**Background**

We are a specialist maker of driverless trucks and sell through dealers to small factories and warehouses. Their staff still carry pallets by hand truck between the floor, conveyors and low racks. They need a driverless pallet stacker: a small forklift that finds its own way, picks up a pallet, raises it, sets it down and charges itself.

**Goals**

- Carry 1,500 kg at a load centre of 600 mm.
- Raise the top of the forks to at least 2,100 mm, at 100 mm/s or more with full load.
- Travel at 1.4 m/s or more with full load on level concrete.
- Work for 7 hours on one charge, travelling a quarter of the time and making six full lifts an hour.
- Let a dealer's mechanic change floor wheels, worn parts of the lift and electrical units on site with hand tools and pullers.
- Sell at a middle price; cost matters, but less than uptime.

**Constraints**

- Pallets: three runners, 1,000 x 1,200 mm, entered lengthwise. On each side of the middle they are open from 75 to 400 mm, from the floor to 100 mm above it.
- With forks down, no more than 1,900 mm long, 1,050 mm wide and 2,200 mm high, for doors and goods lifts.
- Turning circle of the unladen truck no more than 2,800 mm.
- Mass with battery no more than 800 kg, for the goods lifts.
- 24 V supply; no motor rated above 3,000 W, the most that the dealers' spares cover.
- The charging station presses its contacts against one side of the truck, centred 275 mm above the floor. Charging by a hand-held plug must also be possible.
- Indoors, dry, 5 to 40 °C, among people on foot. ISO 3691-4 applies.
- 200 trucks a year.

# The design

**Where the load stands**

The mass limit settles the layout. Forks for a 1,200 pallet leave 700 of the permitted 1,900 for the body. A counterbalanced truck with its axle at the fork heel would need 1,500 x 600 / 700 = 1,290 kg at the very end of that body, and I have 800 kg for everything. So wheels must stand under the load. Legs outside a 1,000 wide pallet make the truck wider than 1,050, so the legs go into the pallet, under the forks.

The opening is 100 high. The lowered forks have their top at 90, with 6 mm skin, and the load rollers reach 80. One roller a side would carry everything on one contact, so I put two of 80 x 70 on a rocker in each leg. The rocker pivots at x 1,228 and the drive wheel stands at x 215, measured from the bumper's nose. The load centre at x 1,107 lies between them, and no ballast is needed.

A pallet pushed home stands 49 ahead of the heel, so the centre of a 1,200 pallet moves to 649. Each leg then carries about 7.6 kN at its rocker. The leg is 120 x 50 S355, held at its root by a block that ends 740 short of the rocker: 7,600 x 740 / 50,000 = 112 MPa.

**Reaching 2,100 under a 2,200 door**

A single-stage mast must be taller than the carriage's upper roller at full lift: 532 + 2,010 = 2,542. That fails the door, so I take two stages. Two rams raise the inner mast by 1,027, and two leaf chains over its pulleys raise the carriage twice as far, from 90 to 2,144. The closed mast is 1,640 high.

The rams lift twice the payload and carriage, plus the inner mast: 2 x 1,618 x 9.81 + 104 x 9.81 = 32.8 kN. Two bores of 40 give 35 kN at 14 MPa, and the relief valve opens at 16. A 35 rod stands out 1,066 at full stroke and buckles at about 130 kN, against 20 kN at relief pressure. The rams stand outside the uprights, which keeps the middle free for the fork cable and the draw wire. Their barrels stay on the frame, so the hoses never move. Rod heads float by 1 mm in the crossmember, so that the mast doesn't push the rods sideways.

A 9 l/min pump, less 3 % for leakage, gives 58 mm/s at the rams and 116 at the forks. That is 35 kN x 0.058 m/s = 2.0 kW from a 3 kW motor.

The mast rollers need the closest look. Payload, carriage and the offset between chains and rams tilt the inner mast with about 10.3 kN m. With rollers 432 apart on two sides, each takes 10,300 / 432 / 2 = 11.9 kN. Its pressure on the track is 0.418 x √(11,900 x 206,000 / (24 x 44.2)) = 635 MPa, and 736 at 1.25 times the load with the pallet pushed home. S355 bears about 820. Rollers 332 apart would allow 100 more stroke, which the forks don't need, but would exceed that limit at about 840. The carriage's rollers stand 410 apart and then carry 16.0 kN each: 0.418 x √(16,000 x 206,000 / (28 x 39.2)) = 724 MPa. At 310 apart they would reach 834. The carriage's cheeks stand up to the higher rollers, and bend at its top bar to 16,000 x 206 / 27,000 = 122 MPa.

**Fork heels**

Each fork is a folded 6 mm skin, 182 x 55, over two 15 mm spines. At the heel, 6 mm doublers join the spines, and the webs reach down to 70 below the load surface. About 100 ahead of the heel the webs alone carry 7,360 x 500 / 17,100 = 215 MPa. In the 30 mm radius where they turn upward I estimate 225 MPa, and 245 with the pallet pushed home. Just before the skin's flanks begin, at 245, the spines are only 41 deep. There they need the welded top plate to share the load, since alone they would see 7,360 x 407 / 8,400 = 357 MPa, more than S355's yield of 355. The plate's share has to be worked out, and the spines made thicker there if it is too small. All these places are still to be tested.

**One wheel that drives and steers**

Rolling drag at 2 % of 2,240 kg is 440 N, or 51 N m on a 230 wheel. The drive gives 100 N m continuously and 290 at peak, enough to accelerate at 0.5 m/s² (179 N m). A 3,200 rpm motor through 24:1 gives 1.6 m/s.

The traction motor stands upright on the steering axis and stays still while the gear case turns below it, so its cables don't twist. A motor that turned with the wheel would drag them through 180°. Turning the loaded wheel on the spot takes roughly 5,500 N x 0.6 x 25 mm = 80 N m. The steering motor, through 40:1 and an 85:17 gear pair, gives 200 N m at 90°/s, which is 314 W from 400.

The turntable bearing and both motors need seats that agree with each other. Welding would move them, so they are machined in one set-up in a separate 25 mm shelf. Three M12 screws hold it on three pads, and the frame can't twist it. Sprung castors steady the body on both sides.

**Seeing and stopping**

The navigation lidar has to see over the closed mast, so a tower carries it to 1,960. Two low corner scanners, a rubber safety edge and three stop buttons guard the body. Each fork tip has a sensor that sees 300 ahead. The near tip also has a sprung bump plate, but with 7 of travel it can't stop the truck by itself, so fork-first travel must be slow. The empty truck has to stop within 271, since the near sensor sits 29 behind the bump plate's face. The loaded one has only 232, since a pallet pushed home stands out 39 beyond that face. The safety controller therefore holds it to 0.3 m/s: with 0.3 s to respond and 0.5 m/s² of braking it stops in 90 + 90 = 180, which is to be tested. A stop breaks the supply of the spring-applied brake through the safety controller's own relay contacts.

**Making 200 a year**

This volume doesn't pay for castings or press tools. Plates up to 25 mm are laser-cut, and folded where needed; thicker ones are flame- or plasma-cut; bars and channels are sawn; the frame is welded. Pistons, glands, most pins and the pulleys are turned. The front cover is vacuum-formed ABS with 2.6° of draft, because its mould is cheap. I buy the gearbox, motors, turntable, wheels, mast rollers, power pack, battery, sensors and controllers.

The battery is 24 V, 150 Ah lithium iron phosphate at 50 kg; lead-acid would weigh far more. Power runs through a main fuse and contactor to a fuse for each driver. The only electrical cable that follows the lift runs over a pulley beside one chain, and a sprung tensioner with 45 of travel keeps it there.

**Putting it together, and taking it apart**

The frame is welded and painted, then gets its shelf, the drivers on its back wall, bogies and castors. The gear case comes up from below and the motor down from above. Power pack, computer panel and tower follow, then the cylinders. The inner mast goes in from above with the carriage inside it. Its low tie can't pass the outer mast's cross tie, so it is screwed in afterwards. Battery, covers and console come last.

For new load rollers, the set screws under the rocker's pivots are backed out, pivots and stops are drawn by their threads, and the bogie drops out. The console lifts off after two screws. For seals, the rams raise the inner mast, and it is lowered on to two steel props from the truck's kit. These are 100 long and stand on the clamp blocks, under the mast's stops, with lips that keep them on both. The set screws at the rod heads are backed out and the rods pushed down, with the lowering valve released by hand. The heads sit 30 deep in the crossmember and a cylinder lifts 14 out of its seat, so 44 would be enough. With its guard, hose and lug screws off, each cylinder then comes out sideways, and its gland unscrews.

**Check against the brief**

- Payload 1,500 kg at 600: not shown yet. The static sums carry it, except where the forks' flanks begin: there it depends on the top plate's share, still to be worked out. Fatigue of the welded heels, at 42 full lifts a charge, has to be worked out; heels and tracks to be tested at 1.25 times the load.
- Fork height 2,100: met, 2,144. Lift speed 100 mm/s: 116 calculated, to be tested.
- Travel 1.4 m/s: 1.6 calculated, to be tested.
- Seven hours: travel 235 W, lifting 107 W and electronics 90 W use 3.0 of 3.6 kWh; to be tested.
- Length 1,900: met, 1,717 over the bump plate. Width 1,050: met, 922. Height 2,200: met, 1,960.
- Turning circle 2,800: met, about 2,500, turning about the load rollers.
- Mass 800 kg: not shown yet. Parts, oil and cables come to about 740 by estimate, too close to settle it; the truck is to be weighed with the parts that it still lacks.
- Pallet openings: met. The forks span 118 to 300 from the middle, with 10 above them.
- 24 V and 3,000 W: met; the pump motor is the largest.
- Charging: met, with contacts centred at 275 and a separate socket.
- Service: missed for the lift. Its seals can be changed on site, but mast rollers are welded in, so a worn one means workshop repair. The rollers must be screwed on instead, with screws flush inside the inner mast; whether its 12 mm webs hold them is to be checked. Longer props must then hold the inner mast while the carriage's rollers are changed. The inner mast's rollers would still need a hoist: would the buyer accept one? Floor wheels and electrical units can be changed on site, though the drivers behind the motors are slow to reach.
- Indoors, dry, 5 to 40 °C: not shown for the heat. How warm drivers, motors and oil get inside the covers at 40 °C has to be worked out.
- ISO 3691-4: to be assessed. Fork-first with a load, only the tips' two safety beams look ahead, and not over its full width. Either a scanner must cover that, or people must be kept out of the zone. Price: not costed.

Two limits remain. With a load raised, the common centre of truck and load is near 2.15 m up, and only about 140 inside the line from the drive wheel to the load rollers. Without help from the castors it tips at about 3.7°. The truck must travel with forks low, and stability needs its own test. With forks up the safety controller allows only 0.1 m/s, as a dead stop could tip the truck from √(9.81 x 0.14² / 2.15) = 0.3 m/s. The castors' springs still need stops that bear before the truck tips; their gap has to be worked out, as it can cost the drive wheel grip. And the forks are 600 over both, which leaves no side play in an 800 wide EUR pallet.

The model that follows doesn't have the castors' stops, the screwed-on rollers or the kit's props yet. All of them must be in it before release.

design.py (build123d, millimetres) builds the pieces and their assembly, and ends with product, the parts list, where each made piece names the folder of its shop programs. Its other words: bodies: what moves as one, the first standing still; joins: how the copies of a body hold; joints: a tree, each at 0 in the pose drawn; stops: copies that meet at the end of a range; couples: gears, screws, belts and cables; rolls: how it runs on the floor; springs: their two ends; cables: drawn only; order: each copy with the way it comes from, and how far; show: about six seconds of the product at work; along: threaded on before the wire is fixed; carries: the load of its use; yearly: how many are made in a year; spec: the ratings, loads, sizes and flows of such a product; drives: what moves each axis; tools: tool points with their payload; unit: two parts of one bought reducer or screw. Part 1 of 5:

FILE: design.py
"""Driverless fork-over pallet stacker, 1500 kg. x runs from the bumper's nose to the fork tips; the near side is -y."""

import functools
import math

from build123d import *


SIDES = (-1, 1)  # copy 1 is on the near side, copy 2 on the far side
VIA = "via"  # marks a point of an outline that an arc passes through
PITCH = {3: 0.5, 4: 0.7, 5: 0.8, 6: 1, 8: 1.25, 10: 1.5, 12: 1.75, 14: 1.5, 16: 2, 22: 1.5, 44: 1.5}
DOWEL_HOLE = {5: 4.98, 10: 9.97}  # reamed undersize, for a pressed m6 dowel
CLEAR = {3: 3.4, 4: 4.5, 5: 5.5, 6: 6.6, 8: 9, 10: 11, 12: 13.5, 16: 17.5}  # ISO 273, medium

# Chassis
BODY_HALF, PANEL_T = 389, 5
PANEL_IN = BODY_HALF - PANEL_T
MAST_X = 372  # front face of the outer mast
WALL_T, BULKHEAD_T = 8, 25
WALL_X, BULKHEAD_X = MAST_X - WALL_T, MAST_X - BULKHEAD_T
BULKHEAD_TOP, BULKHEAD_HALF = 280, 335
SHELF_PAD_W, SHELF_PAD_H, SHELF_T, SHELF_COUNTERBORE = 36, 30, 25, 13
SHELF_Z = BULKHEAD_TOP + SHELF_PAD_H
SHELF_TOP = SHELF_Z + SHELF_T
RIB_X, RIB_Y, RIB_T = 99, 167.5, 15
SHELF_PADS = [(145, s * RIB_Y) for s in SIDES] + [(WALL_X - SHELF_PAD_W / 2, 0)]  # on the ribs and the bulkhead
SILL_Z = 53  # lower edge of skirt and side panels
DECK_Z, DECK_T, KNEE_X, SLOPE = 1275, 3, 303, 30  # console: flat top, sheet, bend, degrees
RAIL_Z, RAIL_T = DECK_Z - DECK_T, 8

# Legs and load rollers
FORK_Y = 209
LEG_W, LEG_H, LEG_Z, LEG_END = 120, 50, 27, 1090
LEG_BEVEL, LEG_LAND = 10, 9  # weld preparation at the root and on the leg block, and room for the fillet under the root
LEG_BLOCK_END = 488
HEAD_W, HEAD_T, HEAD_Z, HEAD_GAP, HEAD_FRONT, HEAD_END = 124, 60, 19, 91, -94, 44
BOGIE_X, ROLLER_PITCH, ROLLER_D, ROLLER_W = 1228, 92, 80, 70
ROLLER_Z = ROLLER_D / 2
ROCKER_T, ROCKER_Y, ROCKER_STOP, ROCKER_SWING = 8, 41, 23, 3.7
STOP_PIN_D, STOP_PIN_L, STOP_HOLE = 10, 24, 13  # ISO 8735
PULLER_THREAD = (6, 10)  # in the rocker's stops: M6, depth
PIVOT_THREAD = (10, 12)  # for the puller, in the rocker's pivots: M10, depth
ROLLER_PIN_D = 20  # BEARING 6204
PIVOT_SCREW_Y = (HEAD_W + HEAD_GAP) / 4

# Mast
CHANNEL_T, OUTER_W, OUTER_H = 12, 113, 38
INNER_W, INNER_H = 103, 42
OUTER_X, OUTER_Y, OUTER_Z, OUTER_TOP = MAST_X + OUTER_W / 2, 329, 36, 1605
SCALLOP_AT, SCALLOP_R = (348, 1575), 45  # out of the outer upright's front, at its top
MAST_ROLLER_D, MAST_ROLLER_W, MAST_STUB_D, MAST_ROLLERS = 88.4, 26, 45, (130, 562)  # as far apart as the stroke allows
CARRIAGE_ROLLER_D, CARRIAGE_ROLLER_W, CARRIAGE_STUB_D, CARRIAGE_ROLLERS = 78.3, 30, 40, (122, 532)
STUB_L, STUB_BEVEL, ROLLER_ROOM = 12, 7, 2  # spigot, weld preparation, and what a roller needs beside its width
INNER_X, INNER_Y, INNER_Z, INNER_TOP = 434.5, OUTER_Y - CHANNEL_T - MAST_ROLLER_W - ROLLER_ROOM, 85, 1610
INNER_FRONT, INNER_REAR = INNER_X - INNER_W / 2, INNER_X + INNER_W / 2
STROKE, OVERTRAVEL = 1027, 10  # the forks rise twice the stroke, to 2144; the carriage has room for so much more, for setting the chains
WING_Y, WING_TOP, REAR_WING_X = 364, 1537, 446
TIE_Z, TIE_T, TIE_FRONT, TIE_REAR = 1370, 50, 376, 405
CROSS_T, FRONT_RIB_X, CROSS_RIB_T = 30, 381, 12
STOP_Z = 1562  # where the inner mast rests
LOW_TIE_T, LOW_TIE_X, LOW_TIE_W, LOW_TIE_EAR = 20, 418, 20, 205
LOW_TIE_SCREW = (INNER_FRONT + CHANNEL_T / 2, INNER_Z + LOW_TIE_T / 2)  # into the front flange's edge, below where the roller runs
CHAIN_Y, PULLEY_X, PULLEY_Z, PULLEY_R, PULLEY_W = 198, 435, 1548, 36, 30
BLOCK_Y, BLOCK_T, BLOCK_L, BLOCK_Z, BLOCK_SCREWS = 164.5, 35, 100, 1515, (399, 456)
GUARD_PLATE_SCREWS = (1562, 1592)
KEEPER_D, KEEPER_L, KEEPER_Z = 10, 80, 1598  # 3 above the chain
PIN_WASHER_T, PIN_FLAT = 1.5, 10.5
LOOP_Y = BLOCK_Y - BLOCK_T / 2 - PIN_WASHER_T - 8  # the fork cable's pulley
TENSIONER_D, TENSIONER_TRAVEL, TENSION_SPRING_L = 16, 45, 75  # follows 3% of wear in the chains
GLAND_THREAD = (12, 9, 1.5)  # of a cable gland: M12, depth, pitch
GUARD_Z, GUARD_TOP, GUARD_Y, GUARD_SCREW_Y, GUARD_SCREWS = 96, 1272, 383, 350, (-500, 0, 500)
GUARD_MID = (GUARD_Z + GUARD_TOP) / 2

# Lift cylinders
RAM_X, RAM_Y = 419, 356
BORE, BARREL_D, ROD_D = 40, 46, 35
SEAT_Z, PORT_Z, PORT_FACE, BARREL_Z, PISTON_Z, PISTON_H = 200, 215, 19, 230, 242, 220
SEAT_T = 30
ROD_SOCKET, PISTON_STUD_L = 20, 40  # the rod's end is centred in the piston
SLEEVE_Z, VENT_Z, THREAD_Z, SLEEVE_TOP, ROD_TOP = 1467, 1504, 1508, 1530, 1576
BARREL_TOP = PISTON_Z + PISTON_H + STROKE  # the gland stops the piston here, its seal and guide ring 170 below the sleeve's weld
ROD_Z = PISTON_Z + PISTON_H - ROD_SOCKET
GUIDE_RING_T, GUIDE_RING_W, GUIDE_GROOVE_W, PISTON_RING_Z, GLAND_RING_Z, METAL_GAP = 1.5, 9.5, 9.7, 16, 21, 0.35  # only the rings bear, 225 apart at full stroke
GLAND_PILOT_D, GLAND_PILOT_L, GLAND_HEAD_H = 45, 5, 7.5
WIPER_D, WIPER_Z, WIPER_W, WIPER_LIP_D = 43, 2, 4, 40.6  # a closed groove
BREATHER_D, BREATHER_L = 5, 4
GLAND_FLATS, HEAD_D, HEAD_FLOAT, HEAD_GROOVE_Z, HEAD_GROOVE_R, HEAD_GROOVE_W = 46, 34, 1, 8, 13.5, 8.2
LUG_X, LUG_Y, LUG_T, LUG_SCREWS, LUG_WASHER_T = 470, 354, 6, (1497, 1516), 1.6

# Carriage and forks
HEEL_X, PLATE_T, CARRIAGE_HALF, CARRIAGE_Z, CARRIAGE_TOP = 507, 15, 382, 30, 326
PLATE_X = HEEL_X - PLATE_T
FRAME_X, FRAME_D, POST_W, BAR_H = 489, 38, 55, 25
CHEEK_X, CHEEK_T, ANCHOR_Z, ANCHOR_T = 399, 20, 250, 20
CHEEK_Y = INNER_Y - CHANNEL_T - CARRIAGE_ROLLER_W - ROLLER_ROOM - CHEEK_T / 2
FORK_L, FORK_W, FORK_H, FORK_T, FORK_R, FORK_TOP = 1200, 182, 55, 6, 8, 90
FLANK_START, TIP_START, TIP_L, TIP_TAPER = 245, 1046, 137, 8  # from the heel; degrees
TIP_X = HEEL_X + TIP_START
FLANK_HOLES, FLANK_HOLE_Z = [273 + 183 * k for k in range(5)], -44  # in the inner flank
SPINE_T, SPINE_SINK, SHANK_T, SHANK_H = 15, 5, 35, 120
HEEL_L, HEEL_R, HEEL_H = 70, 30, 70  # 225 MPa in the radius at the rated load
BETWEEN_SPINES = FORK_W / 2 - FORK_T - SPINE_T
TIP_Z, TIP_SCREWS = 56, (54, 98)
YOKE_FACE, YOKE_WALL, TIP_SENSOR_Y = 116, 15, 16
GUIDE_Y, GUIDE_L, GUIDE_D, GUIDE_BORE, BUSH_L, GUIDE_SPIGOT = 42, 64, 8, 10, 12, 16  # wrapped bushes 8 x 10 x 12
SPRING_L, TIP_TRAVEL, SENSOR_L, SENSOR_GAP, SENSOR_HOLE = 45, 7, 55, 2, 12.5
FLAP_Z, FLAP_HALF, FLAP_H, FLAP_TRAVEL, FLAP_GUIDE_X = 130, 60, 80, 22, 530  # pushed home, it holds the pallet off the heels' radius
FLAP_TRIP, SWITCH_LUG_Z, SWITCH_LUG_T, SWITCH_CABLE_Z = 8, 195, 5, 255  # the plate's flange is under the switch's middle after so much travel
SWITCH_X = HEEL_X + FLAP_TRAVEL - FLAP_TRIP
CONDUIT_D, CONDUIT_WALL, CONDUIT_R, CONDUIT_Z = 8, 1, 24, 80

# Drive and steering
DRIVE_X, WHEEL_D, WHEEL_W, WHEEL_PCD = 215, 230, 75, 62
AXLE_Z = WHEEL_D / 2
CASE_TOP, IDLER_Y, BEVEL_RATIO, HELICAL_RATIO = 276, 66, 8, 3
MODULE, RING_TEETH, PINION_TEETH, GEAR_W, BACKLASH, ROOT_R = 2.5, 85, 17, 18, 0.15, 1.1
PINION_BORE, KEY_W, KEY_L, KEY_FLOOR, KEYWAY_TOP = 20, 6, 18, 6.5, 12.8  # DIN 6885
STEER_Y = -MODULE * (RING_TEETH + PINION_TEETH) / 2
TURNTABLE_Z, INNER_PCD, OUTER_PCD = 297, 101, 146
TURNTABLE_D, RECESS, MOTOR_PILOT, STEER_PILOT = 165, 10, 80, 60  # H7 seats in the shelf
MOTOR_D, MOTOR_H, MOTOR_PCD, BRAKE_H, BRAKE_PCD, STEER_PCD = 130, 170, 185, 48, 112, 100
PINION_FOOT, SHOULDER_Z, SHAFT_END_L = 242, 284, 20  # the input pinion on the traction motor's shaft
HOME_R, HOME_CAM_W, HOME_CAM_T, HOME_CAM_ARC, HOME_CAM_SCREWS = 94, 16, 10, (90, 190), (110, 170)  # degrees; the switch stands over the cam's first edge
HOME_AT = (0, HOME_R)
CASTOR_X, CASTOR_Y, CASTOR_H, CASTOR_D, CASTOR_TRAIL, CASTOR_HOLES = 222, 265, 150, 100, 35, 86

# Skin
COVER_T, LOWER_APEX, UPPER_APEX, CORNER, CORNER_R, DRAFT = 4, 79, 93, (184, 354), 30, 2.6
COVER_Z, CREASE_H, BAND_STEP, BAND_SLOPE, EASE = 210, 20, 3, 24, 3
SEAM = [(185, 351), (251, 351), (251, 516), (209, 605), (209, 1174), (303, 1231)]  # cover to side panel
SEAM_GAP, TRIM_R, BROW_END, BROW_DEPTH, BROW_STEP, BROW_SLOPE = 2, 10.5, 352, 162, 0.8, 15
INSERT_T, INSERT_APEX, INSERT_RIM = 3, 80, 112
INSERT_ROOT = [(72, 853), (113, 911), (141, 1180)]
INSERT_FACE = [(66, 872), (98, 920)]
SKIRT_T, SKIRT_APEX, SKIRT_R, SKIRT_TOP, SKIRT_END = 4, 74, 920, 220, 190
SKIRT_SLOT, SKIRT_SCREW_Y, SKIRT_SCREWS, PAD_T = (180, 84, 112), 113, (85, 143), 5
COVER_LUG_Y, COVER_LUG_Z, COVER_FOOT_Y, BRACKET_HOLE, BRACKET_T = 300, 1030, 230, 32, 3
COVER_PIN_D, COVER_PIN_H, COVER_LIFT, SEAM_RELIEF = 5, 8, 10.5, 6  # the cover lifts off its pins and over the skirt
BUMPER_Z, BUMPER_T = 61, 5
BUMPER_PATH = [(22, 175, 200), (77, 439, 70), (345, 439)]  # the back of the rubber edge
BUMPER_FRONT_SLOTS, BUMPER_SIDE_SLOTS = ((72, 209), (72, 236)), ((320, 406), (346, 406))
SCANNER_X, SCANNER_Y, SCANNER_Z, ROOF_Z, HOOP_Z = 249, 419, 110, 197, 77
ROOF_SCREWS, HOOP_SCREWS, SCANNER_CABLE_Z = ((203, 172), (330, 172)), (203, 300), 177
SCANNER_SCREWS = ((-2, 45), (18, 45))
CHARGE_X, CHARGE_Z, CHARGE_SIZE, CHARGE_SCREW = 274, 275, (172, 140, 14), 77
BAR_SIZE, BAR_Y, BAR_SCREW, PAD_SIZE, PAD_X, PAD_SCREW, CONTACT_T, POCKET = (162, 39), 44, 66, (58, 19), 38, 19, 6, 5
CHARGE_BORE, INSERT_L, INSERT_HOLE = 7, 7, {4: 5.6, 8: 9.6}  # for knurled brass inserts
SPACER_L, SPACER_D = 18, {4: 8, 8: 14}  # from a contact to its cable lug
CABLE_LUG = {4: (8, 1.6, 14, 4.2, 2.6, 7), 8: (13, 2, 23.5, 7.5, 5.5, 11)}  # palm's width and thickness, reach, tube's outside, bore and length
LOCK_WASHER = {4: (7.6, 0.9), 8: (14.8, 2)}  # DIN 127 B
SOCKET_X, SOCKET_Z, SOCKET_SCREW, PLUG_SWITCH = 279, 1103, 36, (-9, -2)
CUP_AT, DECK_SLOT, NOSE_SCREW = (332, 303), (330, 369), (117, 66)
PANEL_SCREWS = [(x, s * 220) for x in (185, 254) for s in SIDES]
SCREEN_X, SCREEN_SIZE, SCREEN_SCREWS = 208, (164, 248), (154, 220)  # 10.1 inch
BUTTON_X, BUTTON_Y, BUTTON_HOLE, CONTROLS_T = (190, 240), (145, 185), 22.3, 2  # IEC 60947-5-1
STOP_X, STOP_Y, STOP_AT, STOP_FOOT, STOP_SCREWS = 342.5, 391, 1343, 1330, (314, 330)

# Tower
COLUMN_W, COLUMN_D, COLUMN_T, COLUMN_R, COLUMN_Z, COLUMN_TOP = 140, 50, 5, 12, 1160, 1840
COLUMN_X = WALL_X - COLUMN_D
COLUMN_SCREWS, PAD_SCREW_Y = [(s * 40, z) for s in SIDES for z in (1190, 1240)], 30
HOOD_T, HOOD_HALF, HOOD_TOP, HOOD_SEAM, HOOD_SCREWS = 4, 74, 1898, 1808, ((140, 1820), (227, 1845), (288, 1845))
TRAY_Z, TRAY_FRONT = 1886, 124
LIDAR_X, LIDAR_SCREWS, HEIGHT = 222, 72, 1960
CAMERA_X, CAMERA_Z, CAMERA_HALF, CAMERA_SCREWS, CAMERA_BRACKET_Y = 101, 1858, 37, (-12, 0, 12), 22
DEPTH_AT, DEPTH_TILT, DEPTH_SCREW, DEPTH_TOP_SCREW = (135, 0, 1773), 31, (22, 22), (156, 22)
SPOT_AT, SPOT_TILT, SPOT_HALF, SPOT_SCREW = (279, 0, 1726), 38, 23, (12, 1675)
BEACON_X, BEACON_Z, BEACON_PCD, BEACON_CABLE_Z = 265, 1578, 62, 1597
AERIAL_AT = (341, -COLUMN_W / 2, 1604)

# Battery, power pack and electrics
BATTERY_X, BATTERY_Y, BATTERY_Z, BATTERY_SIZE = 158, -60, 643, (204, 440, 260)
GUSSETS, TRAY_SCREWS, TRAY_FRONT_X, TRAY_T = (-266, 146), (215, 330), 155, 5
PACK_X, PACK_Y, PACK_Z, PACK_SCREWS, PACK_EAR_T = 289, 250, 600, (152, 52), 9
BOARD_Y, BOARD_Z, BOARD_SIZE, BOARD_T, BOARD_HOLES, STANDOFF_H = 0, 1000, (140, 100), 1.6, (130, 90), 10
MOUNT_X, MOUNT_T, MOUNT_Z, MOUNT_SIZE, MOUNT_SCREWS = 351, 5, 1042, (540, 216), (520, 196)
FAN_AT, FAN_HOLES = (0, 1106), 71.5
HEIGHT_SWITCH, WIRE_AT, WIRE_SCREW, WIRE_PASS, WALL_PASS = (-275, 200), (LOW_TIE_X, 54), 40, (60, 375), (95, 1215)
STOP_PASS = (369, 1240)
PORT_PITCH, PORT_H, PORT_SET = 20, 10, 16
FACE_PORTS = {"Brake out": -40, "Brake in": -20, "Plug switch": 60}  # on the safety controller's face
UNITS = {  # mounting face's x, y, z, width, height, depth, plugs on top, plugs below
    "Traction driver": (WALL_X, -10, 490, 150, 120, 50, 6, 6),
    "Steering driver": (WALL_X, -140, 490, 100, 120, 40, 3, 4),
    "Pump controller": (WALL_X, 126, 460, 118, 80, 44, 4, 5),
    "Main contactor": (WALL_X, -235, 520, 80, 60, 52, 3, 1),
    "Branch fuses": (WALL_X, -235, 440, 84, 40, 52, 1, 3),
    "Charge contactor": (WALL_X, -330, 440, 70, 50, 44, 2, 1),
    "Fuse holder": (WALL_X, -330, 590, 90, 40, 52, 3, 2),
    "Computer": (MOUNT_X, 170, 1095, 170, 90, 56, 4, 4),
    "Network switch": (MOUNT_X, 170, 960, 170, 40, 36, 5, 0),
    "Safety controller": (MOUNT_X, -150, 1100, 200, 80, 66, 9, 8),
    "Converter": (MOUNT_X, -195, 965, 110, 44, 36, 4, 3),
    "Sounder": (MOUNT_X, -106, 960, 60, 40, 30, 1, 0),
}


def top(z):
    return Plane.XY.offset(z)


def side(y):
    """Sketch in x and z; it faces -y."""
    return Plane.XZ.offset(-y)


def front(x):
    """Sketch in y and z; it faces +x."""
    return Plane.YZ.offset(x)


def facing(point, way, across=None):
    return Plane(origin=point, x_dir=across, z_dir=way)


def at(point, way=(0, 0, 1), across=None):
    return Location(facing(point, way, across))


def both(x, y, z, turn=(0, 0, 0)):
    """The near copy, turned, and the far copy."""
    return [Pos(x, -y, z) * Rot(*turn), Pos(x, y, z)]


def sin(degrees):
    return math.sin(math.radians(degrees))


def cos(degrees):
    return math.cos(math.radians(degrees))


def tan(degrees):
    return math.tan(math.radians(degrees))


def ring(d, count, start=0, centre=(0, 0)):
    return [(centre[0] + d / 2 * cos(start + 360 * k / count), centre[1] + d / 2 * sin(start + 360 * k / count)) for k in range(count)]


def corners(w, h, centre=(0, 0)):
    return [(centre[0] + a * w / 2, centre[1] + b * h / 2) for a in SIDES for b in SIDES]


def oblong(u0, u1, v0, v1, r=0):
    return [(u0, v0, r), (u1, v0, r), (u1, v1, r), (u0, v1, r)]


def mirror_v(half):
    """A whole outline from the half whose second coordinate is positive."""
    return half + [(p[0], -p[1], *p[2:]) for p in reversed(half) if p[1]]


def mirror_u(half):
    return half + [(-p[0], *p[1:]) for p in reversed(half) if p[0]]


def course(points, closed=True):
    """Lines and arcs through (u, v), (u, v, corner radius) and (u, v, VIA)."""
    spots, path = [Vector(p[0], p[1]) for p in points], []
    for k, (p, spot) in enumerate(zip(points, spots)):
        mark = p[2] if len(p) > 2 else 0
        if mark and mark != VIA:
            a, b = (spots[k - 1] - spot).normalized(), (spots[(k + 1) % len(spots)] - spot).normalized()
            half = a.get_angle(b) / 2
            path += [(spot + a * mark / tan(half), 0), (spot + (a + b).normalized() * (mark / sin(half) - mark), VIA), (spot + b * mark / tan(half), 0)]
        else:
            path.append((spot, mark))
    edges = []
    for k in range(len(path) - (not closed)):
        (a, mark), (b, through), (c, _) = path[k], path[(k + 1) % len(path)], path[(k + 2) % len(path)]
        if not mark and (b - a).length > 1e-6:
            edges.append(Edge.make_three_point_arc(a, b, c) if through else Edge.make_line(a, b))
    return Wire(edges)


def outline(points, plane=Plane.XY):
    """The sketch inside those points, on the plane."""
    face = Face(course(points))
    return plane * (face if face.normal_at().Z > 0 else -face)


def band(points, t):
    """The section of bent sheet: points give one face, with the inner radius of each bend, and the sheet lies to their left."""
    spots, near, far = [Vector(p[0], p[1]) for p in points], [], []
    ways = [(b - a).normalized() for a, b in zip(spots, spots[1:])]
    for p, spot, a, b in zip(points, spots, ways[:1] + ways, ways + ways[-1:]):
        other = spot + Vector(-a.Y - b.Y, a.X + b.X) * t / (1 + a.dot(b))
        r, left = p[2] if len(p) > 2 else 0, a.cross(b).Z > 0
        near.append((spot.X, spot.Y, r and r + t * left))
        far.append((other.X, other.Y, r and r + t * (not left)))
    return near + far[::-1]


def block(x0, x1, y0, y1, z0, z1, r=0, mode=Mode.ADD):
    extrude(outline(oblong(x0, x1, y0, y1, r), top(z0)), z1 - z0, mode=mode)


def boss(plane, points, d, height):
    with Locations(*[plane.location * Pos(*p) for p in points]):
        Cylinder(d / 2, height, align=(Align.CENTER, Align.CENTER, Align.MIN))


def drill(plane, points, d, depth=None):
    """Holes from the plane inward, or right through."""
    with Locations(*[plane.location * Pos(*p) for p in points]):
        if depth:
            Cylinder(d / 2, depth, align=(Align.CENTER, Align.CENTER, Align.MAX), mode=Mode.SUBTRACT)
        else:
            Hole(d / 2, 2500)


def tap(plane, points, d, depth):
    """Blind threads, with the tap drill three pitches deeper."""
    drill(plane, points, d, depth)
    drill(plane, points, round(d - PITCH[d] + 0.01, 1), depth + 3 * PITCH[d])


def sink(plane, points, d, depth):
    """Countersunk holes for ISO 10642."""
    with Locations(*[plane.location * Pos(*p) for p in points]):
        Cone(CLEAR[d] / 2, 1.12 * d, 1.12 * d - CLEAR[d] / 2, align=(Align.CENTER, Align.CENTER, Align.MAX), mode=Mode.SUBTRACT)
    drill(plane, points, CLEAR[d], depth)


def slot(plane, points, length, width, along_v=False):
    u, v = (width / 2, length / 2) if along_v else (length / 2, width / 2)
    for a, b in points:
        extrude(outline(oblong(a - u, a + u, b - v, b + v, width / 2), plane), 40, both=True, mode=Mode.SUBTRACT)


def turn(profile, mode=Mode.ADD, plane=Plane.XY):
    """Revolves (radius, height) about the plane's normal."""
    revolve(outline(profile, Plane(plane.origin, plane.x_dir, -plane.y_dir)), Axis(plane.origin, plane.z_dir), mode=mode)


def hexagon(plane, flats, height, mode=Mode.ADD):
    extrude(outline(ring(flats / cos(30), 6), plane), height, mode=mode)


def teeth(count):
    """The outline of an involute spur gear, with a tooth on +x."""
    pitch = MODULE * count / 2
    base, tip, root = pitch * cos(20), pitch + MODULE, pitch - 1.25 * MODULE
    involute = lambda r: math.degrees(math.tan(a := math.acos(min(base / r, 1))) - a)
    half = lambda r: 90 / count - math.degrees(BACKLASH / 2 / pitch) + involute(pitch) - involute(r)
    flank = [(root, half(root), ROOT_R)] + [(base, half(base), 0)] * (base > root) + [(pitch, half(pitch), VIA), (tip, half(tip), 0)]
    tooth = [(r, -a, mark) for r, a, mark in flank] + [(tip, 0, VIA)] + flank[::-1] + [(root, 180 / count, VIA)]
    return [(r * cos(a + 360 * k / count), r * sin(a + 360 * k / count), mark) for k in range(count) for r, a, mark in tooth]


# ---------------------------------------------------------------- skin

def arc_radius(apex):
    """Of the front that runs from this apex into the corners."""
    depth = CORNER[0] - apex
    return (depth ** 2 + CORNER[1] ** 2 - CORNER_R ** 2) / (2 * (depth - CORNER_R))


def arc_x(apex, y):
    return apex + arc_radius(apex) - math.sqrt(arc_radius(apex) ** 2 - y ** 2)


def on_arc(apex, r, y, z, inset=0):
    """A place on a curved front, with x pointing inward."""
    angle = math.degrees(math.asin(y / r))
    return Pos(apex + r, 0, z) * Rot(0, 0, -angle) * Pos(inset - r, 0, 0)


def under_console(x):
    return DECK_Z - DECK_T / cos(SLOPE) - 0.5 - (KNEE_X - x) * tan(SLOPE)


def wave(y):
    return 234 + 18 * (1 + cos(min(abs(y) * 0.9, 180)))


def crease(y):
    y = min(abs(y), 365)
    return 450 + 6 * (y / 270) ** 2 if y <= 270 else 456 + (y - 270) * 0.4 if y <= 350 else 488 + (y - 350) * 2.5


def cover_row(apex, inset, height, rear, slope=0):
    """One outline of the cover in plan, lifted to height(y), and rising with x by the slope."""
    r, limit = arc_radius(apex), math.degrees(math.asin(CORNER[1] / (arc_radius(apex) - CORNER_R)))
    face = lambda y: (apex + r - (r - inset) * cos(limit * y / 365), (r - inset) * sin(limit * y / 365), height(y) + tan(slope) * (apex + r - r * cos(limit * y / 365)))
    bend = lambda a, s: (CORNER[0] - (CORNER_R - inset) * cos(a), s * (CORNER[1] + (CORNER_R - inset) * sin(a)), height(365) + tan(slope) * (CORNER[0] - CORNER_R * cos(a)))
    steps = lambda a, b, n: [a + (b - a) * k / n for k in range(n + 1)]
    runs = [[bend(a, -1) for a in steps(90 - DRAFT, limit, 6)]]
    runs += [[face(y) for y in steps(a, b, n)] for a, b, n in ((-365, -350, 3), (-350, -270, 4), (-270, 270, 18), (270, 350, 4), (350, 365, 3))]
    runs += [[bend(a, 1) for a in steps(limit, 90 - DRAFT, 6)]]
    x, y, z = runs[-1][-1]
    back = [(x, y, z), *[(rear, s * (y + (rear - x) * tan(DRAFT)), z + (rear - x) * tan(slope)) for s in (1, -1)], (x, -y, z)]
    return Wire([Edge.make_spline(run, parameters=list(range(len(run)))) for run in runs] + [Edge.make_line(a, b) for a, b in zip(back, back[1:])])


def cover_body(wall, rear):
    """The cover's outside, or with a wall its inside: a lower band, the wave, the belly, the crease, the upper face, and a band under the brow
    that is set back along a line to the corner of the flank's seam. The edges of wave and crease are eased."""
    lift = lambda a, b: wall * sin((a + b) / 2) / cos((a - b) / 2)
    drop = lambda y: 0.3 * wall * (1 - (y / 365) ** 2)
    rise, ease = BAND_STEP / tan(BAND_SLOPE), BAND_SLOPE / 2
    eased = LOWER_APEX + (UPPER_APEX - LOWER_APEX) * EASE / CREASE_H
    brow = SEAM[4][1] - SEAM[4][0] * tan(SLOPE) - wall * tan(BROW_SLOPE / 2)
    rows = [(LOWER_APEX, BAND_STEP, lambda y: COVER_Z - 10 - wall), (LOWER_APEX, BAND_STEP, lambda y: wave(y) - rise + lift(0, BAND_SLOPE)),
            (LOWER_APEX, EASE * sin(BAND_SLOPE) - wall * (1 - cos(1.5 * ease) / cos(ease / 2)), lambda y: wave(y) - EASE * cos(BAND_SLOPE) + lift(ease, BAND_SLOPE)),
            (LOWER_APEX, 0, lambda y: wave(y) + EASE + lift(0, ease)), (LOWER_APEX, 0, lambda y: crease(y) - 1.2 * EASE - drop(y) / 2),
            (eased - 0.09 * wall, 0, lambda y: crease(y) + EASE - 1.5 * drop(y)), (UPPER_APEX, 0, lambda y: crease(y) + CREASE_H - drop(y)),
            (UPPER_APEX, 0, lambda y: brow - BROW_STEP / tan(BROW_SLOPE), SLOPE), (UPPER_APEX, BROW_STEP, lambda y: brow, SLOPE), (UPPER_APEX, BROW_STEP, lambda y: DECK_Z + 10 + wall)]
    return Solid.make_loft([cover_row(apex, step + wall, height, rear, *slope) for apex, step, height, *slope in rows], ruled=True)


def grown(points, by):
    """An open outline moved to its right."""
    return [p[:2] for p in band(points, -by)[:len(points) - 1:-1]]


def insert_outline(by):
    half = grown([(0, INSERT_ROOT[0][1])] + INSERT_ROOT, by)[1:]
    return mirror_u(half)


def cover_rim():
    """The rear edge of a flank, as x and z, from the bottom up."""
    seam = [(x, z - SEAM_RELIEF * (k in (2, 3))) for k, (x, z) in enumerate(SEAM)]
    return grown([(SEAM[0][0], COVER_Z - 30)] + seam + [(SEAM[-1][0], DECK_Z)], -SEAM_GAP)[:-1]


def cover_opening():
    """For the insert, as y and z."""
    low, knee, high = insert_outline(0.25)[:3]
    return [(-high[0], high[1]), *[(s * y, z, 2.5) for s, (y, z) in ((-1, knee), (-1, low), (1, low), (1, knee))], high]


def brow_waste():
    """Above the top edge, as y and z."""
    edge = lambda y, *mark: (y, under_console(arc_x(UPPER_APEX, y)), *mark)
    return mirror_u([edge(130), edge(260, VIA), edge(BROW_END), (BROW_END + 12, edge(BROW_END)[1] + 5, TRIM_R), (BROW_END + 12, DECK_Z + 30)])


def make_front_cover():
    with BuildPart() as cover:
        add(cover_body(0, 320))
        add(cover_body(COVER_T, 330), mode=Mode.SUBTRACT)
        block(60, 340, -400, 400, COVER_Z, DECK_Z, 0, Mode.INTERSECT)
        extrude(outline(brow_waste(), front(60)), BROW_DEPTH - 60, mode=Mode.SUBTRACT)
        extrude(outline(cover_opening(), front(60)), 70, mode=Mode.SUBTRACT)
        behind_rim = cover_rim() + [(x, under_console(x)) for x in (cover_rim()[-1][0], 135)] + [(135, DECK_Z + 30), (340, DECK_Z + 30), (340, COVER_Z - 30)]
        for s in SIDES:
            extrude(outline(behind_rim, side(s * (CORNER[1] + CORNER_R))), 36, both=True, mode=Mode.SUBTRACT)
    return cover.part


def insert_body(wall, rear):
    """The dark nose: a drafted prism, bevelled, with a crowned face and a recess that fades upward."""
    root = [Vector(arc_x(UPPER_APEX, y) - 1, y, z) for y, z in INSERT_ROOT]
    face = [Vector(INSERT_APEX + arc_x(UPPER_APEX, y) - UPPER_APEX, y, z) for y, z in INSERT_FACE]
    flip = lambda p: Vector(p.X, -p.Y, p.Z)
    bevels = [(flip(root[0]), root[0], face[0]), (root[0], root[1], face[0]), (root[1], root[2], face[1])]
    r = arc_radius(UPPER_APEX)
    with BuildPart() as body:
        loft([outline(insert_outline((x - 105) * tan(3) - wall), front(x)) for x in (70, rear)], ruled=True)
        with Locations((INSERT_APEX + r, 0, 1000)):
            Cylinder(r - wall, 600, mode=Mode.INTERSECT)
        for a, b, c in bevels + [tuple(map(flip, bevel)) for bevel in bevels[1:]]:
            normal = (b - a).cross(c - a).normalized()
            normal *= math.copysign(1, normal.X)
            split(bisect_by=facing(a + normal * wall, normal), keep=Keep.TOP)
        floor = Plane((87 + 1.03 * wall, 0, 931), (0, 1, 0), (cos(3), 0, sin(3)))
        loft([outline(mirror_u(grown([(0, 0), (40, 0), (56, 16), (70, 200)], by)[1:]), floor.offset(-depth)) for by, depth in ((0, 0), (30, 12))], ruled=True, mode=Mode.SUBTRACT)
    return body.part


def insert_brow():
    edge = lambda y: under_console(INSERT_APEX + arc_x(UPPER_APEX, y) - UPPER_APEX)
    return mirror_u([(0, edge(0), VIA), (123, edge(123)), (146, under_console(108)), (146, 1200)])


def make_front_insert():
    with BuildPart() as insert:
        add(insert_body(0, INSERT_RIM))
        add(insert_body(INSERT_T, INSERT_RIM + 5), mode=Mode.SUBTRACT)
        extrude(outline(insert_brow(), front(60)), 80, mode=Mode.SUBTRACT)
    return insert.part


def make_cover_bracket():
    with BuildPart() as bracket:
        extrude(outline(band([(0.25, 40), (0.25, 0, BRACKET_T), (45, 0)], BRACKET_T), side(0)), 20, both=True)
        drill(top(0), [(BRACKET_HOLE, 0)], CLEAR[5])
    return bracket.part


def make_skirt():
    y, low, high = SKIRT_SLOT
    knee = 190
    half = [(SKIRT_APEX, knee, SKIRT_R - SKIRT_T), (SKIRT_APEX + (BODY_HALF - knee) * tan(22.5), BODY_HALF, 32), (SKIRT_END, BODY_HALF)]
    with BuildPart() as skirt:
        extrude(outline(band(half[::-1] + [(p[0], -p[1], *p[2:]) for p in half], SKIRT_T), top(SILL_Z)), SKIRT_TOP - SILL_Z)
        for s in SIDES:
            start = skirt_place(s * y, low)
            extrude(outline(oblong(-30, 250, 0, s * 260), Plane(start)), high - low, mode=Mode.SUBTRACT)
            drill(Plane(skirt_place(s * SKIRT_SCREW_Y, 0) * Rot(0, -90, 0)).offset(2), [(z, 0) for z in SKIRT_SCREWS], 18, 10)
    return skirt.part


def skirt_place(y, z, inset=0):
    flat = math.copysign(190 - SKIRT_R * tan(22.5 / 2), y)
    return Pos(0, flat, 0) * on_arc(SKIRT_APEX, SKIRT_R, y - flat, z, inset)


def make_skirt_pad():
    with BuildPart() as pad:
        extrude(outline(oblong(-15, 15, SKIRT_SCREWS[0] - 16, SKIRT_SCREWS[1] + 16, 3), front(0)), PAD_T)
        drill(front(0), [(0, z) for z in SKIRT_SCREWS], CLEAR[6])
    return pad.part


PAD_INSET = SKIRT_T + 15 ** 2 / (2 * (SKIRT_R - SKIRT_T))
POST_INSET = PAD_INSET + PAD_T + 5


def make_nose_post():
    reach = (skirt_place(SKIRT_SCREW_Y, 0, POST_INSET).inverse() * Pos(RIB_X, RIB_Y - RIB_T / 2)).position.Y
    with BuildPart() as post:
        extrude(outline(oblong(-18, reach, 64, 168), front(0)), 5, both=True)
        drill(front(0), [(0, z) for z in SKIRT_SCREWS], 6)
    return post.part


def side_panel(near):
    seam = [(*p, (TRIM_R - SEAM_GAP) * (k in (0, 3, 4))) for k, p in enumerate(SEAM)]
    edge = [(381, SILL_Z), (381, DECK_Z - 1, 5), (306, DECK_Z - 1, 8), (306, SEAM[-1][1] + 2), *seam[-2::-1], (SEAM[0][0], SKIRT_TOP + 2), (SKIRT_END + 2, SKIRT_TOP + 2),
            (SKIRT_END + 2, 155), (285, 155, 6), (285, 86, 6), (SKIRT_END + 2, 86), (SKIRT_END + 2, SILL_Z)]
    with BuildPart() as panel:
        extrude(outline(edge, side(0)), PANEL_T / 2, both=True)
        drill(side(0), [*ROOF_SCREWS, *[(x, HOOP_Z) for x in HOOP_SCREWS]], 5)
        drill(side(0), [(SCANNER_X, SCANNER_CABLE_Z)], 12)
        if near:
            extrude(outline(oblong(SOCKET_X - 45, SOCKET_X + 45, SOCKET_Z - 26, SOCKET_Z + 26, 3), side(0)), 5, both=True, mode=Mode.SUBTRACT)
            sink(side(-PANEL_T / 2), [(SOCKET_X, SOCKET_Z + s * SOCKET_SCREW) for s in SIDES], 4, PANEL_T)
            extrude(outline(oblong(CHARGE_X - 32, CHARGE_X + 32, CHARGE_Z - 57, CHARGE_Z + 57, 6), side(0)), 5, both=True, mode=Mode.SUBTRACT)
            drill(side(0), [(CHARGE_X + s * CHARGE_SCREW, CHARGE_Z) for s in SIDES], 5)
    return panel.part


def make_near_side_panel():
    return side_panel(True)


def make_far_side_panel():
    return side_panel(False)


def make_cylinder_guard():
    with BuildPart() as guard:
        extrude(outline(band([(REAR_WING_X + 13, 338), (REAR_WING_X + 13, GUARD_Y, 3), (383, GUARD_Y)], 3)), GUARD_MID - GUARD_Z, both=True)
        drill(front(0), [(GUARD_SCREW_Y, z) for z in GUARD_SCREWS], CLEAR[5])
    return guard.part


# ---------------------------------------------------------------- console, about the middle of its bend

INCLINE = Plane((0, 0, 0), (cos(SLOPE), 0, sin(SLOPE)), (-sin(SLOPE), 0, cos(SLOPE)))


def downhill(points):
    """From the plan to the incline."""
    return [((p[0] - KNEE_X) / cos(SLOPE), *p[1:]) for p in points]


def on_deck(points):
    return [(p[0] - KNEE_X, *p[1:]) for p in points]


def console_sheet(lift, incline, deck):
    """A sheet bent over the knee, its top so far above the frame's, trimmed to an outline on each leg."""
    knee = (-lift * tan(SLOPE / 2), lift)
    extrude(outline(band([(90, lift), (*knee, 6 + lift), (knee[0] - 300 * cos(SLOPE), lift - 300 * sin(SLOPE))], DECK_T), side(0)), 400, both=True)
    add(Solid.extrude(outline(downhill(incline), INCLINE.offset(-8)), INCLINE.z_dir * 16) + Solid.extrude(outline(on_deck(deck), top(-8)), (0, 0, 16)), mode=Mode.INTERSECT)


def make_console_frame():
    edge = PANEL_IN - 1
    brow = [(INSERT_APEX - 1, 0, VIA), (86, 123), (101, 139), (arc_x(UPPER_APEX, 260) - 1, 260, VIA), (158, 370), (168, 381, VIA), (184, 385), (296, BODY_HALF), (296, edge), (KNEE_X + 2, edge)]
    with BuildPart() as frame:
        console_sheet(0, mirror_v(brow), oblong(KNEE_X - 2, MAST_X, -edge, edge))
        extrude(outline(downhill(mirror_v([(132, 0, VIA), (186, 330), (290, 330, 6), (290, 275), (KNEE_X + 4, 275)])), INCLINE), 8, both=True, mode=Mode.SUBTRACT)
        extrude(outline(on_deck(mirror_v([(KNEE_X - 4, 275), (344, 275, 6), (344, 101), (MAST_X + 5, 101)])), top(0)), 8, both=True, mode=Mode.SUBTRACT)
        drill(top(0), on_deck([(CUP_AT[0], s * CUP_AT[1]) for s in SIDES]), 28.5)
        slot(top(0), on_deck([(DECK_SLOT[0], s * DECK_SLOT[1]) for s in SIDES]), 20, 8)
        drill(INCLINE, downhill([(NOSE_SCREW[0], s * NOSE_SCREW[1]) for s in SIDES]), 3)
    return frame.part


def make_console_lid():
    brow = [(96, 0, VIA), (103, 114), (127, 136), (145, 245, VIA), (177, 349), (KNEE_X + 2, 349)]
    with BuildPart() as lid:
        console_sheet(DECK_T, mirror_v(brow), mirror_v([(KNEE_X - 3, 349), (358, 349, 3), (358, 101), (342, 101), (COLUMN_X - 3, 70)]))
        extrude(outline(downhill(oblong(137, 280, -207, 207, 12)), INCLINE), 8, both=True, mode=Mode.SUBTRACT)
        drill(top(0), on_deck([(CUP_AT[0], s * CUP_AT[1]) for s in SIDES]), 28.5)
        drill(INCLINE, downhill(PANEL_SCREWS), 3)
        drill(INCLINE, downhill([(NOSE_SCREW[0], s * NOSE_SCREW[1]) for s in SIDES]), CLEAR[3])
    return lid.part


def button_places():
    return downhill([(x, s * y) for s in SIDES for x in BUTTON_X for y in BUTTON_Y])


def make_control_panel():
    (middle, _), = downhill([(SCREEN_X, 0)])
    with BuildPart() as panel:
        extrude(outline(downhill(oblong(128, 296, -233, 233, 50))), CONTROLS_T)
        block(middle - 72, middle + 72, -114, 114, -1, 4, 3, Mode.SUBTRACT)
        drill(top(0), button_places(), BUTTON_HOLE)
        drill(top(0), downhill(PANEL_SCREWS), CLEAR[3])
        drill(top(0), corners(*SCREEN_SCREWS, (middle, 0)), CLEAR[3])
    return panel.part


CUP = [(3.3, -5.8), (14, -5.8), (14, 0), (17, 0), (17, 0.6), (16.4, 1.2), (12.5, 1.2), (11.5, 0.2), (11.5, -4.3), (3.3, -4.3)]


def make_lid_cup():
    with BuildPart() as cup:
        turn(CUP)
    return cup.part


def make_screen_case():
    u, v = SCREEN_SIZE[0] / 2, SCREEN_SIZE[1] / 2
    with BuildPart() as case:
        block(-u, u, -v, v, 0, 10, 10)
        fillet(case.edges().group_by(Axis.Z)[-1], 3)
        block(-66, 66, -106, 106, 9, 10, 0, Mode.SUBTRACT)
        block(-71, 71, -112, 112, -30, 0, 4)
        boss(top(-38), [(0, 40)], 12, 8)
        drill(facing((0, 0, 0), (0, 0, -1), (1, 0, 0)), corners(*SCREEN_SCREWS), 3, 7)
    return case.part


def make_screen_glass():
    with BuildPart() as glass:
        block(-65, 65, -105, 105, 9, 10.2)
    return glass.part


def make_button_collar():
    with BuildPart() as collar:
        turn([(0, -11), (11, -11), (11, 0), (14.7, 0), (14.7, 9), (13, 11), (0, 11)])
    return collar.part


def make_contact_block():
    with BuildPart() as contacts:
        turn([(11, 0), (14.5, 0), (14.5, -11), (11, -11)])
        block(-10, 10, -17, 17, -29, -11, 2)
        block(-0.5, 0.5, -18, 18, -30, -20, 0, Mode.SUBTRACT)
        boss(top(-31), corners(10, 22), 5.5, 2)
    return contacts.part


def make_stop_head():
    with BuildPart() as head:
        turn([(0, 11), (13.5, 11), (13.5, 23), (20, 25, 1), (20, 32, 2), (10, 34, 20), (0, 34)])
    return head.part


def make_stop_legend():
    with BuildPart() as legend:
        turn([(11.2, 0), (25, 0), (25, 1), (11.2, 1)])
    return legend.part


def make_reset_head():
    with BuildPart() as head:
        turn([(0, 11), (11.5, 11), (11.5, 19, 1.5), (0, 19)])
    return head.part


def make_switch_key():
    with BuildPart() as key:
        boss(top(11), [(0, 0)], 14, 2)
        extrude(outline([(-4, 13), (4, 13), (4, 18), (11, 21, 2), (11, 38, 4), (-11, 38, 4), (-11, 21, 2), (-4, 18)], side(0)), 2, both=True)
        drill(side(0), [(0, 32)], 4)
    return key.part


def make_push_button():
    with BuildPart() as button:
        turn([(0, -28), (9, -28), (9, -14), (11, -14), (11, 0), (13.5, 0), (13.5, 1), (11.5, 2.5), (9.5, 2.5), (9.5, 1.5), (8, 1.5), (8, 2.2), (0, 2.2)])
    return button.part


def make_service_socket():
    with BuildPart() as socket:
        turn([(0, -24), (9, -24), (9, -14), (11, -14), (11, 0), (13, 0), (13, 6), (14.5, 6), (14.5, 12, 1), (0, 12)])
    return socket.part


def make_stop_bracket():
    """As it stands on the near side, about the middle of its outer face."""
    foot = STOP_FOOT - STOP_AT
    with BuildPart() as bracket:
        extrude(outline(band([(8.5, 50), (-28.5, 50, 2), (-28.5, 0, 2), (28.5, 0, 2), (28.5, 18)], 2), top(-29)), 54)
        block(-23, 10, 44, 52, -30, foot + 4, 0, Mode.SUBTRACT)
        extrude(outline(band([(48, foot + 10), (48, foot, 2), (84, foot)], 2), front(-21)), 29.5)
        drill(side(0), [(0, 0)], BUTTON_HOLE, 4)
        slot(top(foot), [(0, STOP_Y - y) for y in STOP_SCREWS], 10, CLEAR[4])
    return bracket.part

# ---------------------------------------------------------------- bumper, scanners and charging

def bumper_line():
    return BUMPER_PATH[::-1] + [(p[0], -p[1], *p[2:]) for p in BUMPER_PATH]


def make_bumper_plate():
    (x0, y0, r0), (x1, y1, r1), (x2, _) = BUMPER_PATH
    gap = 2
    half = [(x0 - 2, y0, r0), (x1 - 2, y1 + 2, r1 + 2), (x2, y1 + 2), (MAST_X, BODY_HALF + 6, 4), (MAST_X, BODY_HALF + gap),
            (SKIRT_APEX - gap + (BODY_HALF + gap - 190) * tan(22.5), BODY_HALF + gap, 38), (SKIRT_APEX - gap, 190, SKIRT_R + gap)]
    with BuildPart() as plate:
        extrude(outline(mirror_v(half)), BUMPER_T)
        slot(top(0), [(x, s * y) for x, y in BUMPER_FRONT_SLOTS for s in SIDES], 18, CLEAR[5])
        slot(top(0), [(x, s * y) for x, y in BUMPER_SIDE_SLOTS for s in SIDES], 16, CLEAR[5], True)
    return plate.part


RAIL_SECTION = (4, 25)


def make_bumper_rail():
    with BuildPart() as rail:
        extrude(outline(band([(*p[:2], p[2] - RAIL_SECTION[0]) if len(p) > 2 else p for p in bumper_line()], RAIL_SECTION[0])), -RAIL_SECTION[1])
    return rail.part


def make_safety_edge():
    x, y = BUMPER_PATH[-1]
    with BuildPart() as edge:
        sweep(outline([(y, -28), (y + 22, -28, 13), (y + 22, -1, 13), (y, -1)], front(x)), course(bumper_line(), False))
    return edge.part


def make_front_bumper_lug():
    ys = [y for _, y in BUMPER_FRONT_SLOTS]
    a, b = (skirt_place(y, 0).position for y in (ys[0] - 14, ys[1] + 14))
    with BuildPart() as lug:
        extrude(outline([(58, a.Y, 6), (a.X, a.Y), (*tuple(skirt_place(sum(ys) / 2, 0).position)[:2], VIA), (b.X, b.Y), (58, b.Y, 6)]), 4, both=True)
        drill(top(0), BUMPER_FRONT_SLOTS, 5)
    return lug.part


def make_side_bumper_lug():
    with BuildPart() as lug:
        extrude(outline([(306, BODY_HALF), (358, BODY_HALF), (358, 418, 6), (306, 418, 6)]), 4, both=True)
        drill(top(0), BUMPER_SIDE_SLOTS, 5)
    return lug.part


def scanner_roof(s):
    """s is the side; y runs from the side panel's face."""
    plan = [(192, -1), (192, 66, 28), (292, 68, 14), (308, 44, 10), (345, 26, 8), (345, -1)]
    with BuildPart() as roof:
        extrude(outline(band([(s * 70, ROOF_Z), (0, ROOF_Z, 3), (0, 163)][::s], 3), front(192)), 153)
        extrude(outline([(p[0], s * p[1], *p[2:]) for p in plan], top(150)), 60, mode=Mode.INTERSECT)
        extrude(outline(oblong(SCANNER_X - 8, SCANNER_X + 8, 155, SCANNER_CABLE_Z + 8, 4), side(0)), 4, both=True, mode=Mode.SUBTRACT)
        drill(side(0), ROOF_SCREWS, CLEAR[5])
        drill(top(ROOF_Z), [(x, s * 31) for x in (225, 270)], 5.5, 3)
    return roof.part


def make_near_scanner_roof():
    return scanner_roof(-1)


def make_far_scanner_roof():
    return scanner_roof(1)


def make_scanner_holder():
    """About the scanner's axis and lower face; its outer face looks along -y."""
    roof = ROOF_Z - 3 - SCANNER_Z
    with BuildPart() as holder:
        extrude(outline(band([(-27, 24), (-27, -27, 2), (27, -27, 2), (27, 24)], 2), top(3)), roof - 3)
        block(-30, 30, -30, -20, 64, roof + 1, 0, Mode.SUBTRACT)
        extrude(outline([(-17, 0), (17, 0), (15, 28, 3), (-15, 28, 3)], side(-20)), 10, mode=Mode.SUBTRACT)
        extrude(outline([(-14, 0), (25, 0), (25, 34), (14, 22, 6), (-14, 22, 3)], front(0)), 30, both=True, mode=Mode.SUBTRACT)
        drill(front(0), SCANNER_SCREWS, CLEAR[3])
    return holder.part


def make_scanner_body():
    with BuildPart() as body:
        block(-25, 25, -25, 25, 0, 50, 5)
        boss(top(50), [(0, 0)], 10, 2)
        block(-4, 6, -25, -24, 15, 26, 0, Mode.SUBTRACT)  # the cover of its service port
        for s in SIDES:
            drill(facing((s * 25, 0, 0), (s, 0, 0), (0, s, 0)), [(s * y, z) for y, z in SCANNER_SCREWS], 3, 8)
    return body.part


def make_scanner_window():
    with BuildPart() as window:
        turn([(0, -34), (15, -34, 3), (19, -4), (19, 0), (0, 0)])
    return window.part


def make_scanner_hoop():
    """On the far side; y runs from the side panel's face."""
    with BuildPart() as hoop:
        line = [(192, 0), (SCANNER_X - 28, 0, 3), (SCANNER_X - 28, 61, 28), (SCANNER_X + 28, 61, 28), (SCANNER_X + 28, 0, 3), (342, 0)]
        extrude(outline(band(line, 3)), 9, both=True)
        drill(side(0), [(x, 0) for x in HOOP_SCREWS], CLEAR[5])
    return hoop.part


def make_charge_insulator():
    w, h, t = CHARGE_SIZE
    with BuildPart() as plate:
        block(-w / 2, w / 2, -h / 2, h / 2, 0, t, 4)
        chamfer(plate.edges().group_by(Axis.Z)[-1], 2)
        for x, y, (a, b) in contact_pockets():
            block(x - a / 2 - 0.2, x + a / 2 + 0.2, y - b / 2 - 0.2, y + b / 2 + 0.2, t - POCKET, t, 3.2, Mode.SUBTRACT)
        for s in SIDES:
            drill(top(t), [(-BAR_SCREW, s * BAR_Y), (BAR_SCREW, s * BAR_Y)], INSERT_HOLE[8])
            drill(top(t), [(0, s * BAR_Y)], SPACER_D[8] + 0.5)
            drill(top(t), [(s * (PAD_X + PAD_SCREW), 0)], INSERT_HOLE[4])
            drill(top(t), [(s * (PAD_X - PAD_SCREW), 0)], SPACER_D[4] + 0.5)
            drill(top(t), [(s * CHARGE_SCREW, 0)], CLEAR[5])
            drill(top(t), [(s * CHARGE_SCREW, 0)], 10, CHARGE_BORE)
    return plate.part


def contact_pockets():
    return [(0, s * BAR_Y, BAR_SIZE) for s in SIDES] + [(s * PAD_X, 0, PAD_SIZE) for s in SIDES]


def make_charge_bar():
    with BuildPart() as bar:
        block(-BAR_SIZE[0] / 2, BAR_SIZE[0] / 2, -BAR_SIZE[1] / 2, BAR_SIZE[1] / 2, 0, CONTACT_T, 3)
        sink(top(CONTACT_T), [(x, 0) for x in (-BAR_SCREW, 0, BAR_SCREW)], 8, CONTACT_T)
    return bar.part


def make_signal_pad():
    with BuildPart() as pad:
        block(-PAD_SIZE[0] / 2, PAD_SIZE[0] / 2, -PAD_SIZE[1] / 2, PAD_SIZE[1] / 2, 0, CONTACT_T, 3)
        sink(top(CONTACT_T), [(s * PAD_SCREW, 0) for s in SIDES], 4, CONTACT_T)
    return pad.part


def make_charge_socket():
    with BuildPart() as socket:
        block(-52, 52, -44, 44, -6, 0, 4)
        block(-41, 23, -8, 24, -36, 12, 16)
        block(-39, 21, -6, 22, -22, 12, 14, Mode.SUBTRACT)
        for x in (-19, -4):  # keys
            block(x - 2.5, x + 2.5, 20, 23, -22, 12)
            block(x - 1.5, x + 1.5, 22, 24, 0, 12, 0, Mode.SUBTRACT)
        boss(top(-22), [(-9 + s * 13, 8) for s in SIDES], 7, 12)
        boss(top(-22), [PLUG_SWITCH], 4, 8)  # the plug switch's plunger
        drill(top(0), [(0, s * SOCKET_SCREW) for s in SIDES], 4, 6)
        drill(top(0), [(32, -20)], 4, 2)
    return socket.part


# ---------------------------------------------------------------- tower

def make_column():
    with BuildPart() as column:
        block(-COLUMN_D / 2, COLUMN_D / 2, -COLUMN_W / 2, COLUMN_W / 2, COLUMN_Z, COLUMN_TOP, COLUMN_R)
        u, v = COLUMN_D / 2 - COLUMN_T, COLUMN_W / 2 - COLUMN_T
        block(-u, u, -v, v, COLUMN_Z, COLUMN_TOP, COLUMN_R - COLUMN_T, Mode.SUBTRACT)
        drill(front(COLUMN_D / 2), COLUMN_SCREWS, 5, 6)
        drill(front(-u), [(s * SPOT_SCREW[0], SPOT_SCREW[1]) for s in SIDES] + [(-44, 1612), (-44, 1702)], 5, 6)
        drill(front(-u), [(0, BEACON_CABLE_Z)], 12, 6)
        drill(side(-COLUMN_W / 2), [(AERIAL_AT[0] - COLUMN_X - COLUMN_D / 2, AERIAL_AT[2])], 8, 6)
    return column.part


def make_column_pad():
    with BuildPart() as pad:
        extrude(outline(oblong(-50, 50, -20, 20, 4), front(0)), TIE_FRONT - WALL_X)
        drill(front(0), [(s * PAD_SCREW_Y, 0) for s in SIDES], 8)
    return pad.part


def hood_shell():
    flank = [(114, HOOD_TOP + 5), (114, 1828, 10), (124, 1798, 8), (176, 1798), (188, HOOD_SEAM, 10), (226, HOOD_SEAM, 14), (253, 1777, 30), (276, 1710, 14), (354, 1708, 6), (354, HOOD_TOP + 5)]
    with BuildPart() as hood:
        extrude(outline(band([(HOOD_HALF, 1700), (HOOD_HALF, HOOD_TOP, 6), (-HOOD_HALF, HOOD_TOP, 6), (-HOOD_HALF, 1700)], HOOD_T), front(110)), 250)
        extrude(outline(flank, side(0)), 80, both=True, mode=Mode.INTERSECT)
        block(165, 283, -48, 48, HOOD_TOP - 5, HOOD_TOP + 1, 2, Mode.SUBTRACT)
        drill(top(HOOD_TOP), [(x, s * 39) for x in (137, 332) for s in SIDES], 6.6, 5)
        drill(top(HOOD_TOP), [(x, s * 39) for x in (157, 291) for s in SIDES], 4.5, 5)
        drill(side(0), HOOD_SCREWS, CLEAR[3])
        drill(side(0), [(329, 1855)], 26)
    return hood.part


def make_tower_hood():
    shell = hood_shell()
    with BuildPart() as hood:
        add(shell)
        block(200, 360, 0, 80, 1700, HOOD_SEAM - 15, 0, Mode.SUBTRACT)  # the far cheek is welded on, so that the punch clears
    return hood.part


def make_hood_cheek():
    shell = hood_shell()
    with BuildPart() as cheek:
        add(shell)
        block(200, 360, 0, 80, 1700, HOOD_SEAM - 15, 0, Mode.INTERSECT)
    return cheek.part


def make_sensor_tray():
    half = COLUMN_W / 2
    with BuildPart() as tray:
        extrude(outline(band([(half, 1811), (half, TRAY_Z, 3), (-half, TRAY_Z, 3), (-half, 1811)], 3), front(TRAY_FRONT + 6)), 176)
        extrude(outline(band([(TRAY_FRONT + 20, TRAY_Z), (TRAY_FRONT, TRAY_Z, 3), (TRAY_FRONT, 1838)], 3), side(0)), 50, both=True)
        drill(side(0), HOOD_SCREWS, 3)
        drill(top(TRAY_Z), corners(LIDAR_SCREWS, LIDAR_SCREWS, (LIDAR_X, 0)), 3, 3)
        drill(top(TRAY_Z), [(DEPTH_TOP_SCREW[0], s * DEPTH_TOP_SCREW[1]) for s in SIDES], CLEAR[4], 3)
        drill(top(TRAY_Z), [(279, 0)], 18, 3)
        drill(front(TRAY_FRONT + 3), [(s * CAMERA_BRACKET_Y, CAMERA_Z) for s in SIDES], 3, 3)
        drill(front(TRAY_FRONT + 3), [(0, CAMERA_Z)], 12, 3)
    return tray.part


def make_lidar_body():
    with BuildPart() as body:
        block(-42, 42, -42, 42, 0, 4, 4)
        block(-30, 30, -30, 30, 4, 13)
        for y in range(-28, 29, 4):
            block(-36, 36, y - 1, y + 1, 4, 13)
        block(-36, 36, -31, 31, 13, 17, 2)
        extrude(outline(mirror_u([(26, 17), (26, 46, 5)]), front(-32.5)), 65)
        for x in range(-31, 32, 8):
            extrude(outline(mirror_u([(32.5, 17), (32.5, 47, 12)]), front(x + 1.5)), 3)
        turn([(0, 46), (25, 46), (25, 52), (22, 55), (0, 55)])
        boss(top(17), corners(66, 56), 5, 3)  # the screws of its heat sink
        drill(top(20), corners(66, 56), 2, 1.5)
        boss(front(32.5), [(0, 27)], 12, 5)
        drill(top(4), corners(LIDAR_SCREWS, LIDAR_SCREWS), CLEAR[3])
    return body.part


def make_lidar_dome():
    h = HEIGHT - TRAY_Z
    with BuildPart() as dome:
        turn([(0, 55), (20.5, 55), (15.5, h - 6.5, VIA), (4, h), (0, h)])
    return dome.part


def make_camera():
    with BuildPart() as camera:
        extrude(outline([(-26, -20), (16, -20, 3), (16, 17, 3), (-8, 18, 40), (-33, 14), (-33, 12), (-26, 6)], side(0)), CAMERA_HALF, both=True)
        extrude(outline(oblong(-34, 34, -17, 8, 2), front(-34)), 13, mode=Mode.SUBTRACT)
        boss(front(-27), [(0, -4)], 15, 6)
        drill(facing((-27, 0, -4), (-1, 0, 0)), [(0, 0)], 9, 2)
        for s in SIDES:
            drill(facing((0, s * CAMERA_HALF, 0), (0, s, 0), (0, 0, 1)), [(z, 0) for z in CAMERA_SCREWS], 4, 8)
    return camera.part


def make_camera_lamp():
    with BuildPart() as lamp:
        turn([(0, 0), (3, 0), (3, 4, 2.9), (0, 4)])
    return lamp.part
